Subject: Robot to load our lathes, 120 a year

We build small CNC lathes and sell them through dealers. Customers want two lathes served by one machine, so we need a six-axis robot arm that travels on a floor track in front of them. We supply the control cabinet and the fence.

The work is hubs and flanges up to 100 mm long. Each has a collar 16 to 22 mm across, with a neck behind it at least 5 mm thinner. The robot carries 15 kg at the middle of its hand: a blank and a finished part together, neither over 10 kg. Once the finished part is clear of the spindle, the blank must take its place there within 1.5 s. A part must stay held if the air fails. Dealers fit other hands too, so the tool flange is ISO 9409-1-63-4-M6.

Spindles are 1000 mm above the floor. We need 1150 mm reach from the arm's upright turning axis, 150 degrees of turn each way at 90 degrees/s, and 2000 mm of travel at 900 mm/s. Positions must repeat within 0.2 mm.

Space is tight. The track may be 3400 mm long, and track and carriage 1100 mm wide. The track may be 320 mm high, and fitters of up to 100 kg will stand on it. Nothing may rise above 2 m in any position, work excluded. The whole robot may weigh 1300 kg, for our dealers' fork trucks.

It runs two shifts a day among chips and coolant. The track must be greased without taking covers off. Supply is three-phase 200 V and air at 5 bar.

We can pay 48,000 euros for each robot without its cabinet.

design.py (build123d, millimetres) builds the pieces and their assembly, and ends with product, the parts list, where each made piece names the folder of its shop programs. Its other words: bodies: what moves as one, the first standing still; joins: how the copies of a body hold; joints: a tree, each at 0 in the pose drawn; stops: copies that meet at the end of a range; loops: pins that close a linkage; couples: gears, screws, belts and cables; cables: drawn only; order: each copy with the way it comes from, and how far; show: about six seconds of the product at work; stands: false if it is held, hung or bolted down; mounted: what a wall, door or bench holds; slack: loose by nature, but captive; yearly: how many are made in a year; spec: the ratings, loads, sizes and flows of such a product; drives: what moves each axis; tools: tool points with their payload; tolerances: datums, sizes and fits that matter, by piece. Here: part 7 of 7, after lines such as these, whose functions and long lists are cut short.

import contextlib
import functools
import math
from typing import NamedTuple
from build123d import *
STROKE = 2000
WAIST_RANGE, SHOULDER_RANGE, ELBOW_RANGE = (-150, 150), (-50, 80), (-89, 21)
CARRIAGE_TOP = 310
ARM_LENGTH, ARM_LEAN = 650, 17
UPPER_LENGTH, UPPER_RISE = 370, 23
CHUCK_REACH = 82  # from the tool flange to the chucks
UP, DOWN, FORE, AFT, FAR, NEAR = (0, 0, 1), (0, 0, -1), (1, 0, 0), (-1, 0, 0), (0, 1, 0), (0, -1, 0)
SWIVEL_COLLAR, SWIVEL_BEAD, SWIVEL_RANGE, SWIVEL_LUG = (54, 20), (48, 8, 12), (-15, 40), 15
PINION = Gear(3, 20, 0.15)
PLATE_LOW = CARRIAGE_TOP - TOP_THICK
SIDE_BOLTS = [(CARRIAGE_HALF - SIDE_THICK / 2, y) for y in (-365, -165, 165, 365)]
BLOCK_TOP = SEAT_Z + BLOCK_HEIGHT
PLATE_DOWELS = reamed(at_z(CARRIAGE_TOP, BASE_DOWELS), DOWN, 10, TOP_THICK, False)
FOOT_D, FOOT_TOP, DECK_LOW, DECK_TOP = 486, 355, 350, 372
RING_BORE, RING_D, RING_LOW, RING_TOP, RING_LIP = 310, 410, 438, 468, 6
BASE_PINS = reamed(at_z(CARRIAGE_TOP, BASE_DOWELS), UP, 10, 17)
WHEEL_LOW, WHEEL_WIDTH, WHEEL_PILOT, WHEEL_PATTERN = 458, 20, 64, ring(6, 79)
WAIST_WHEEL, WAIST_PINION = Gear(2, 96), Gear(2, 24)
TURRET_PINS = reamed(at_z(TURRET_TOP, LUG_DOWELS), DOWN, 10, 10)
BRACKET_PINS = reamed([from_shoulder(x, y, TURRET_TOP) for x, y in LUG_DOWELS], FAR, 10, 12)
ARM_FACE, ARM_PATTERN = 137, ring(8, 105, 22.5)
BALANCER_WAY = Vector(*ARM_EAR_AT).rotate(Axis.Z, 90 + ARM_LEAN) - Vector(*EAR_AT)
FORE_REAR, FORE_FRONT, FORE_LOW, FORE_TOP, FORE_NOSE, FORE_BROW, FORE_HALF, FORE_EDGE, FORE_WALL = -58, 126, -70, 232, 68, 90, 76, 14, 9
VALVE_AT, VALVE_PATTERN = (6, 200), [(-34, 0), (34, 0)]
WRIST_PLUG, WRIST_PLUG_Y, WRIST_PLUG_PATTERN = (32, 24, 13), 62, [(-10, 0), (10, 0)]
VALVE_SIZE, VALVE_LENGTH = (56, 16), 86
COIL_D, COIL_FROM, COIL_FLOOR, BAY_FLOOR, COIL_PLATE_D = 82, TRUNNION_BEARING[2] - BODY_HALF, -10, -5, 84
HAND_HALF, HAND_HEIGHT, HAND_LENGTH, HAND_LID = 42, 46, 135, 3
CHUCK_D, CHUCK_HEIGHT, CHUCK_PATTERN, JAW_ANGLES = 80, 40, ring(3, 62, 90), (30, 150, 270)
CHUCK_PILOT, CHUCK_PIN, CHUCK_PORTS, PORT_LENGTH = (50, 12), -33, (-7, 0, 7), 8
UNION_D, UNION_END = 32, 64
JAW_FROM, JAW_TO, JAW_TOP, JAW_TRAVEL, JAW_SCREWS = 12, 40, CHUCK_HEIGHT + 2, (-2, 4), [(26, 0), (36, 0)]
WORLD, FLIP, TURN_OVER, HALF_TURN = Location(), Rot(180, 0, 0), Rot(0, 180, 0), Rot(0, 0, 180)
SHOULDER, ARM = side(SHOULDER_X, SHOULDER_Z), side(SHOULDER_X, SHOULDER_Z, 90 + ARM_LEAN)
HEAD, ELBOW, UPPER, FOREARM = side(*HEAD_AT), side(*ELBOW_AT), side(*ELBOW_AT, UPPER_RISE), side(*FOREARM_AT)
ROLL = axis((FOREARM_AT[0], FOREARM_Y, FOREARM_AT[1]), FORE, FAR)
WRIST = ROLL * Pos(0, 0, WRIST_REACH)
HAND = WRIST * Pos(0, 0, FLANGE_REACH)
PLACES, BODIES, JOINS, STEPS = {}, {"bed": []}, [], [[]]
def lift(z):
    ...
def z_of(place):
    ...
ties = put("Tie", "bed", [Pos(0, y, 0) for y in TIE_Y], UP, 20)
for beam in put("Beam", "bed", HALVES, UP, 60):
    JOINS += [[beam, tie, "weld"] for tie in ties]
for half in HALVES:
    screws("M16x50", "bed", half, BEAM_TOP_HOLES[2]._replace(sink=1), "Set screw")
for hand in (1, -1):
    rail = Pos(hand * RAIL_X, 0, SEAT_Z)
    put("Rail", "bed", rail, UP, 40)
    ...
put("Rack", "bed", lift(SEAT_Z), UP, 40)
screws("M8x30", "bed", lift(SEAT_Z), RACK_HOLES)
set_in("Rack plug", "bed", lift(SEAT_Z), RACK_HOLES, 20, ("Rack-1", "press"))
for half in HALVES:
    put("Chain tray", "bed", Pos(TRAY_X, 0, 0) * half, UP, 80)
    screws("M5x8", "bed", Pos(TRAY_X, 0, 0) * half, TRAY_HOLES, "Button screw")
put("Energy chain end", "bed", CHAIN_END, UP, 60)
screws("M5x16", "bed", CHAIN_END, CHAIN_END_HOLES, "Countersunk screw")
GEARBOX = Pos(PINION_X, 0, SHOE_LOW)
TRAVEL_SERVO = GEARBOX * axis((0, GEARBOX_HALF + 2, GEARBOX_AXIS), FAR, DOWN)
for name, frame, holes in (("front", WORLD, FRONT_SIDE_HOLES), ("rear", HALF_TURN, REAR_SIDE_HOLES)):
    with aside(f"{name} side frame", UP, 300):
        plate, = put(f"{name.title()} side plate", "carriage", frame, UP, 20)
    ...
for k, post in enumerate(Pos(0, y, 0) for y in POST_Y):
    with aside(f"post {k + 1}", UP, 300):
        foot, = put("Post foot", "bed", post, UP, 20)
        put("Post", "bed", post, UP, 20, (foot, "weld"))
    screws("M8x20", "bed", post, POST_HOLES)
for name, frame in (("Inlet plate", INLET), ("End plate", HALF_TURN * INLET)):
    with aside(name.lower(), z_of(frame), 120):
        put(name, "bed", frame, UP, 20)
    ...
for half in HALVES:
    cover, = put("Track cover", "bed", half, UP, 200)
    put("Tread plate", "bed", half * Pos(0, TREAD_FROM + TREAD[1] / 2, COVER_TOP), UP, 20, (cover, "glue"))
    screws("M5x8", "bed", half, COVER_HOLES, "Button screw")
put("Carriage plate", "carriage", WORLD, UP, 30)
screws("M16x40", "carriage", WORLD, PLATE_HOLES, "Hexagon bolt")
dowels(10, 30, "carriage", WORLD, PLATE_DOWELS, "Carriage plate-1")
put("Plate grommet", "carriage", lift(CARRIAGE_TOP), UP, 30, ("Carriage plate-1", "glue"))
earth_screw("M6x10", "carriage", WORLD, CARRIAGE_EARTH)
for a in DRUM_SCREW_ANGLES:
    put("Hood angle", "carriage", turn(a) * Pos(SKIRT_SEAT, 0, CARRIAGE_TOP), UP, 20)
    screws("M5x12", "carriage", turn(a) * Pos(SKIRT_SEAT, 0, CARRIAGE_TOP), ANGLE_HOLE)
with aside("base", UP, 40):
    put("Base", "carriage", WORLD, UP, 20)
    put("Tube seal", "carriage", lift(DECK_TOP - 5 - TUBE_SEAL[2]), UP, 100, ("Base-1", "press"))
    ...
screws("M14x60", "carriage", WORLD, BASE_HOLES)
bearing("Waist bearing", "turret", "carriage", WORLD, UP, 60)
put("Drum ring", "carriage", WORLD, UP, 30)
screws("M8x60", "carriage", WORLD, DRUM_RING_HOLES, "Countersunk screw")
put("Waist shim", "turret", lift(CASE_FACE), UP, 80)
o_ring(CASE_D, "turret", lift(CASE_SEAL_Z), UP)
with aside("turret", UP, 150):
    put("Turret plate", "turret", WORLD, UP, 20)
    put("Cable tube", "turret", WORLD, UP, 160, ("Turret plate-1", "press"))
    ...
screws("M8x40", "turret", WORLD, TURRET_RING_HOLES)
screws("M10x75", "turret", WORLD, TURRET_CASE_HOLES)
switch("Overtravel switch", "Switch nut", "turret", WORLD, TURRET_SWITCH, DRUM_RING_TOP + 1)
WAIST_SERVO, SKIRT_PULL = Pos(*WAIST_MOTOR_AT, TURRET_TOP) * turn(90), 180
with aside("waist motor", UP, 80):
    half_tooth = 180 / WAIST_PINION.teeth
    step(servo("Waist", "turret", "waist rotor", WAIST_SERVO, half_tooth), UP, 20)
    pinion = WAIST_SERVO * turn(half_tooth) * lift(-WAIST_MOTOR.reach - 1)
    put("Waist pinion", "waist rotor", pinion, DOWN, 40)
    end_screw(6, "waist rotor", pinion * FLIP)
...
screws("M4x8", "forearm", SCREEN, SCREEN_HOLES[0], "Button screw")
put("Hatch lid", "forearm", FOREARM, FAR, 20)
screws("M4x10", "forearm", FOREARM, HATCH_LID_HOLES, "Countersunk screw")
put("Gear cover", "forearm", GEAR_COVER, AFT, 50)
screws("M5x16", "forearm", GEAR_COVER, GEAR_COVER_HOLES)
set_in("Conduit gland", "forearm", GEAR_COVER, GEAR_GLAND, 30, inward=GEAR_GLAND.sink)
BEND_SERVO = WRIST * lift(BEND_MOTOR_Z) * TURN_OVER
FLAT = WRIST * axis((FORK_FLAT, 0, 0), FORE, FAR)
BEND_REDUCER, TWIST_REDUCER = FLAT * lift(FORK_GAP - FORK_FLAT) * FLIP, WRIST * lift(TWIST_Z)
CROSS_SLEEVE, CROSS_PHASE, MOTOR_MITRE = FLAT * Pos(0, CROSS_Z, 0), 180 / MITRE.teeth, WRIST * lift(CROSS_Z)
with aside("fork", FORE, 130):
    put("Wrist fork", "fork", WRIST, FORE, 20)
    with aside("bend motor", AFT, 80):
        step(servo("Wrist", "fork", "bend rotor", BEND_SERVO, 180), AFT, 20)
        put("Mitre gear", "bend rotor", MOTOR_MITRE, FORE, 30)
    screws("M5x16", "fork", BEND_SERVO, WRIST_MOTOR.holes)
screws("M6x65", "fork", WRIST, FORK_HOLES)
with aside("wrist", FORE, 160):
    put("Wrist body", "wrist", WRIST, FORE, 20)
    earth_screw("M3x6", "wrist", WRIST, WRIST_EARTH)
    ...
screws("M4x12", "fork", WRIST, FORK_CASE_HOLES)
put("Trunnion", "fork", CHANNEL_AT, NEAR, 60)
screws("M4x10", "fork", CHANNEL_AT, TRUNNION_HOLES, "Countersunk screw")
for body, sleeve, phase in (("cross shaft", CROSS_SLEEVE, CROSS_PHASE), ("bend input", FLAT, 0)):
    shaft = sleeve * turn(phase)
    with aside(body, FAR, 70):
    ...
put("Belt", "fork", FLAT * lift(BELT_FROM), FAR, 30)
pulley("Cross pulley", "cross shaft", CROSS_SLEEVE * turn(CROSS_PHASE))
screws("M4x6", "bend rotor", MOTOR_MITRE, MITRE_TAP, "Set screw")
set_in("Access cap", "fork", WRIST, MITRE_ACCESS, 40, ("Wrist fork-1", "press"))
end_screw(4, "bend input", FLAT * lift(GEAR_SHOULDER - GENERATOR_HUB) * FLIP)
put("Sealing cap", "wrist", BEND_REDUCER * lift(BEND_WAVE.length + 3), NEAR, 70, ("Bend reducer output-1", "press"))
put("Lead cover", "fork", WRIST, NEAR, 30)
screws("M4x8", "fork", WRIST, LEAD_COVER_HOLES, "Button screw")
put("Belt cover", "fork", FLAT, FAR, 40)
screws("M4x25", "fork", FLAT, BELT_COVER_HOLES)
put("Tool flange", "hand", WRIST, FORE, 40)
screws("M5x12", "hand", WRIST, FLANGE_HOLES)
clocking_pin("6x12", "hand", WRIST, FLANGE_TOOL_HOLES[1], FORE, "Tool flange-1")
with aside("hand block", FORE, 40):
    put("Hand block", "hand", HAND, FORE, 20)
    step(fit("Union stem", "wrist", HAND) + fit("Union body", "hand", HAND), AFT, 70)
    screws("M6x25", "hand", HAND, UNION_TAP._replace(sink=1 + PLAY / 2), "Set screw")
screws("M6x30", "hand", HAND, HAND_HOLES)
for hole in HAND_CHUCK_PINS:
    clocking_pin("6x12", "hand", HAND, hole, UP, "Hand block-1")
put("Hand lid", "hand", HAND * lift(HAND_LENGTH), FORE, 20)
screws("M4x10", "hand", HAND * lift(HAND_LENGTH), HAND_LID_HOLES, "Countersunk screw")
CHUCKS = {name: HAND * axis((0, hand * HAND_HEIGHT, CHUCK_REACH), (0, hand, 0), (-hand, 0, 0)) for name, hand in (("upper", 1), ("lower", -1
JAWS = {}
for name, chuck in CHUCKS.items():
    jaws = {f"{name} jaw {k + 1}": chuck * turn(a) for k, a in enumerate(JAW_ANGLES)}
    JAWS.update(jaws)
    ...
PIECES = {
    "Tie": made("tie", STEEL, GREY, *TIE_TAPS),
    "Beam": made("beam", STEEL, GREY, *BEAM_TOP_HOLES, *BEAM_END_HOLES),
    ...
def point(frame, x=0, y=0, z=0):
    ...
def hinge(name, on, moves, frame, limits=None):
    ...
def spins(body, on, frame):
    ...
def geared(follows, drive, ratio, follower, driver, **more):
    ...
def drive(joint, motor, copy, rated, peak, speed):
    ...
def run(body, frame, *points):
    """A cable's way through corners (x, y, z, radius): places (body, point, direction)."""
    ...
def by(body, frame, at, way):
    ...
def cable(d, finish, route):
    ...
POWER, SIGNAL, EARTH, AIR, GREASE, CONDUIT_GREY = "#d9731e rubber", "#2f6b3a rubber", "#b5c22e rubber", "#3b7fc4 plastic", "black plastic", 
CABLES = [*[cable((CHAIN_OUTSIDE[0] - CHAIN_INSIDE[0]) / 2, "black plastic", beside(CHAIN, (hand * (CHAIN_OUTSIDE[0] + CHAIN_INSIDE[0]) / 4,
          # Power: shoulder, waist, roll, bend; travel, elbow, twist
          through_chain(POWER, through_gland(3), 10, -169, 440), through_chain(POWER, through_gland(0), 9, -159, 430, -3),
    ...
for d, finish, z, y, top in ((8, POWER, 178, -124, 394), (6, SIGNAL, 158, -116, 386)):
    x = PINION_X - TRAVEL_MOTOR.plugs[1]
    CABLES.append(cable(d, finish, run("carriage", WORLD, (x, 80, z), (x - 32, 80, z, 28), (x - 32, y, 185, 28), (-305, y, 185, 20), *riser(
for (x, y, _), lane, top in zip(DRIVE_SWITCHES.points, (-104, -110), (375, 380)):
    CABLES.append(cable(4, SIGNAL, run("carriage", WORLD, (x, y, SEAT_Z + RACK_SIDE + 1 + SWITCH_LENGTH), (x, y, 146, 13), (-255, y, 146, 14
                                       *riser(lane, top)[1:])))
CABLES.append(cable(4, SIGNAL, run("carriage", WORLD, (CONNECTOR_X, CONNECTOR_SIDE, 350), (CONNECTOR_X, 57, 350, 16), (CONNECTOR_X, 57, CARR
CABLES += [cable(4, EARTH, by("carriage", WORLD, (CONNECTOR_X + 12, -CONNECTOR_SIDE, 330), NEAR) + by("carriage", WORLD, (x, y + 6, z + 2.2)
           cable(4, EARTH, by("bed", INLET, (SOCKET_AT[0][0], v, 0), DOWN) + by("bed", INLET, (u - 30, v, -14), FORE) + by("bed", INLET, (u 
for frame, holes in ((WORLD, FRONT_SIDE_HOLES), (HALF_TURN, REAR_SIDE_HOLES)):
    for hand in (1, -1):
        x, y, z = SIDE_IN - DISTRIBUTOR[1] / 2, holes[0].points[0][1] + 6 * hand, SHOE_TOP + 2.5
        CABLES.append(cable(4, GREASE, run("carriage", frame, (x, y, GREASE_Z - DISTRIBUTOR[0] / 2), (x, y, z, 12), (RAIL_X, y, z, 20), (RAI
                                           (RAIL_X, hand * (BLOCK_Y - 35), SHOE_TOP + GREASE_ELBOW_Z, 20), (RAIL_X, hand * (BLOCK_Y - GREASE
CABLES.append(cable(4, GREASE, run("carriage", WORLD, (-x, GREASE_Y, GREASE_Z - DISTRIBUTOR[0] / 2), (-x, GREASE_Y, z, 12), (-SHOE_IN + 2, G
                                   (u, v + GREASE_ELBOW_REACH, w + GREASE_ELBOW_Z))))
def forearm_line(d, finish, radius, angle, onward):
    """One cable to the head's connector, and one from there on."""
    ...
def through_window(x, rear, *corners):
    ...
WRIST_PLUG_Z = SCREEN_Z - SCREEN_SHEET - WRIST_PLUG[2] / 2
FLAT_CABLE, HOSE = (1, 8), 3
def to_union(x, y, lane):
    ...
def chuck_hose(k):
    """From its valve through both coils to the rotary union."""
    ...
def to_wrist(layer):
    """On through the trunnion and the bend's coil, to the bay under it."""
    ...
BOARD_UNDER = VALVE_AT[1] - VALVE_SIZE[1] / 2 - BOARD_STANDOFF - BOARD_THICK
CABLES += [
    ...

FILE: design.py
    cable(FLAT_CABLE[0], EARTH, by("wrist", WRIST, (BAY_FLOOR - 4, 1, 12), (0, -1, -1)) + by("wrist", WRIST, (BAY_FLOOR - 1.4, -15, 2.5), (0, -1, -1))),  # the earth core of the twist motor's cable
    # The hand: air, the valve lead, four hoses, two grip sensors
    *forearm_line(6, AIR, 0, 0, through_window(12, -122, (12, 154, -40, 20), (30, 160, 55, 20), (30, VALVE_AT[1], 55, 19), (30, VALVE_AT[1], FORE_REAR + VALVE_LENGTH))),
    *forearm_line(5, SIGNAL, 6.3, 309, through_window(-12, -122, (-12, 154, -34, 16), (-12, BOARD_UNDER, -34))),
    *[cable(2.5, SIGNAL, run("forearm", ROLL, (25, BOARD_UNDER, z), (25, BOARD_UNDER - 16, z, 10), (48, BOARD_UNDER - 16, z, 10), (48, VALVE_AT[1], z, 10), (VALVE_AT[0] + VALVE_SIZE[0] / 2, VALVE_AT[1], z))) for z in (-22, -6)],
    *[chuck_hose(k) for k in range(4)],
    *[cable(2.5, SIGNAL, run("forearm", ROLL, (x, BOARD_UNDER, 16), (x, 150, 16, 12), (x, 150, WRIST_PLUG_Z, 12), (x, WRIST_PLUG_Y + WRIST_PLUG[1] / 2, WRIST_PLUG_Z))) for x in (1.5, -6)],
    cable(FLAT_CABLE[0], SIGNAL, to_wrist(-2) + to_union(-3.3, -2.6, -5)),
    *[cable(d, finish, run("hand", chuck, (x, UNION_END - CHUCK_REACH, 3 - HAND_HEIGHT), (x, 0, 3 - HAND_HEIGHT, 12), (x, 0, -CHUCK_PILOT[1] - PORT_LENGTH)))
      for chuck in CHUCKS.values() for d, finish, x in zip((HOSE, 2.5, HOSE), (AIR, SIGNAL, AIR), CHUCK_PORTS)],
]

TOLERANCES = {name: {"features": [{"at": point(Pos(Vector(p) + Vector(holes.way) * 4)), "d": holes.d, "size": "H7", "position": zone} for p in holes.points]} for name, holes, zone in (
    ("Carriage plate", PLATE_DOWELS, 0.12), ("Base", BASE_PINS, 0.05), ("Turret plate", TURRET_PINS, 0.05), ("Shoulder bracket", BRACKET_PINS, 0.05))}
TOLERANCES["Carriage plate"]["datums"] = [[SIDE_BOLTS[0][0], 0, PLATE_LOW]]
TOLERANCES["Carriage plate"]["features"].append({"at": [FOOT_D / 2 - 30, 0, CARRIAGE_TOP], "place": 0.05})

product = {
    "name": "Six-axis machine-tending robot on a floor track",
    "yearly": 120,
    "pieces": PIECES,
    "bodies": BODIES,
    "joins": JOINS,
    # With several axes near their ends the hand can meet the forearm housing, the hood or the track: the controller's limits keep them apart, and alone end roll, bend and twist
    "joints": [
        {"name": "travel", "type": "slide", "on": "bed", "moves": "carriage", "at": [0, 0, BLOCK_TOP], "axis": list(FAR), "range": [-STROKE / 2, STROKE / 2]},
        hinge("waist", "carriage", "turret", lift(RING_TOP), list(WAIST_RANGE)),
        hinge("shoulder", "turret", "lower arm", SHOULDER * lift(ARM_FACE) * FLIP, list(SHOULDER_RANGE)),
        hinge("head pivot", "lower arm", "head", HEAD_PIVOT),
        hinge("elbow", "head", "upper arm", ELBOW, list(ELBOW_RANGE)),
        hinge("forearm pivot", "upper arm", "forearm", FOREARM_PIVOT),
        hinge("roll", "forearm", "fork", ROLL, [-180, 180]),
        hinge("bend", "fork", "wrist", FLAT, [-110, 110]),
        hinge("twist", "wrist", "hand", HAND, [-360, 360]),
        spins("rear link", "turret", REAR),
        spins("upper link", "head", TOP_LINK),
        spins("balancer tube", "turret", BALANCER),
        {**hinge("conduit swivel", "turret", "conduit swivel", TURRET_FITTING, list(SWIVEL_RANGE)), "slack": True},
        {"name": "balancer rod", "type": "slide", "on": "balancer tube", "moves": "balancer rod", "at": point(BALANCER), "axis": z_of(BALANCER * Rot(0, 90, 0)), "range": [-13, 118]},
        spins("travel pinion", "carriage", GEARBOX),
        spins("travel rotor", "carriage", TRAVEL_SERVO),
        spins("waist wheel", "turret", lift(WHEEL_LOW)),
        spins("waist rotor", "turret", WAIST_SERVO),
        spins("shoulder rotor", "turret", SHOULDER_SERVO),
        spins("elbow rotor", "head", ELBOW_BACK),
        spins("roll wheel", "forearm", GEAR_PLATE),
        spins("roll rotor", "forearm", ROLL_SERVO),
        spins("bend input", "fork", FLAT),
        spins("cross shaft", "fork", CROSS_SLEEVE),
        spins("bend rotor", "fork", BEND_SERVO),
        spins("twist rotor", "wrist", TWIST_REDUCER),
        *[{"name": jaw, "type": "slide", "on": "hand", "moves": jaw, "at": point(frame, JAW_TO, 0, CHUCK_HEIGHT), "axis": z_of(frame * Rot(0, 90, 0)), "range": list(JAW_TRAVEL)} for jaw, frame in JAWS.items()],
    ],
    "stops": [{"joint": "conduit swivel", "at": end, "between": ["Swivel bend-1", "Swivel flange-1"]} for end in SWIVEL_RANGE],

    "loops": [{"between": ["rear link", "head"], "at": point(REAR, ARM_LENGTH), "axis": list(NEAR)},
              {"between": ["upper link", "forearm"], "at": point(TOP_LINK, UPPER_LENGTH), "axis": list(NEAR)},
              {"between": ["balancer rod", "lower arm"], "at": point(BALANCER, BALANCER_WAY.length), "axis": list(NEAR)}],
    "couples": [
        geared("travel pinion", "travel", 180 / math.pi / PINION.radius, "Travel pinion-1", "Rack-1"),
        geared("travel rotor", "travel pinion", 10, "Gearbox input-1", "Gearbox output-1", unit=True),
        geared("waist wheel", "waist", 36.75, "Waist reducer input-1", "Waist reducer carrier-1", unit=True),
        geared("waist rotor", "waist wheel", -WAIST_WHEEL.teeth / WAIST_PINION.teeth, "Waist pinion-1", "Waist wheel-1"),
        geared("shoulder rotor", "shoulder", 156, "Shoulder reducer input-1", "Shoulder reducer output-1", unit=True),
        geared("elbow rotor", "elbow", -121, "Elbow reducer input-1", "Elbow reducer output-1", unit=True),
        geared("roll wheel", "roll", -100, "Roll reducer input-1", "Roll reducer output-1", unit=True),
        {"follows": "roll rotor", "drive": "roll wheel", "between": ["Motor pulley-1", "Roll pulley-1"], "belt": "Roll belt-1"},
        geared("bend input", "bend", -100, "Bend reducer input-1", "Bend reducer output-1", unit=True),
        {"follows": "cross shaft", "drive": "bend input", "between": ["Cross pulley-1", "Bend pulley-1"], "belt": "Belt-1"},
        geared("bend rotor", "cross shaft", -1, "Mitre gear-1", "Mitre gear-2"),
        geared("twist rotor", "twist", -80, "Twist reducer input-1", "Twist reducer output-1", unit=True),
    ],
    "drives": [drive("travel", "Travel", 1, 600, 1500, 900), drive("waist", "Waist", 1, 800, 2000, 90), drive("shoulder", "Shoulder", 1, 1500, 3500, 90), drive("elbow", "Elbow", 1, 500, 1200, 90),
               drive("roll", "Wrist", 1, 60, 150, 180), drive("bend", "Wrist", 2, 60, 150, 180), drive("twist", "Twist", 1, 30, 80, 240),
               *[{"joint": jaw, "by": [f"Chuck body-{k // 3 + 1}", f"Chuck jaw-{k + 1}"], "rated": 600, "peak": 600, "speed": 40} for k, jaw in enumerate(JAWS)]],
    "tools": [{"on": "Hand block-1", "at": point(HAND, 0, 0, CHUCK_REACH), "payload_kg": 15}],
    "cables": CABLES,
    "order": STEPS[0],
    "show": [{"move": {"travel": 500, "waist": -70, "shoulder": 45, "elbow": -45, "conduit swivel": -10}, "seconds": 1.4},
             {"move": {"shoulder": 62, "elbow": -62, "conduit swivel": -15, **{jaw: 4 for jaw in JAWS}}, "seconds": 0.7},
             {"move": {jaw: -2 for jaw in JAWS}, "seconds": 0.3},
             {"move": {"travel": -550, "waist": 20, "shoulder": 15, "elbow": 5, "roll": 90, "bend": 45, "conduit swivel": -4}, "seconds": 1.8},
             {"move": {"shoulder": 40, "elbow": -15, "bend": -40, "twist": 180, "conduit swivel": -8}, "seconds": 1},
             {"move": {"travel": 0, "waist": 0, "shoulder": 0, "elbow": 0, "roll": 0, "bend": 0, "twist": 0, "conduit swivel": 0, **{jaw: 0 for jaw in JAWS}}, "seconds": 1.3}],
    "tolerances": TOLERANCES,
    "stands": False,
    "mounted": ties,
    "spec": {"grams": 1020000, "volts": 200, "mates": [["Tool flange-1", "PCD 63"]]},
}
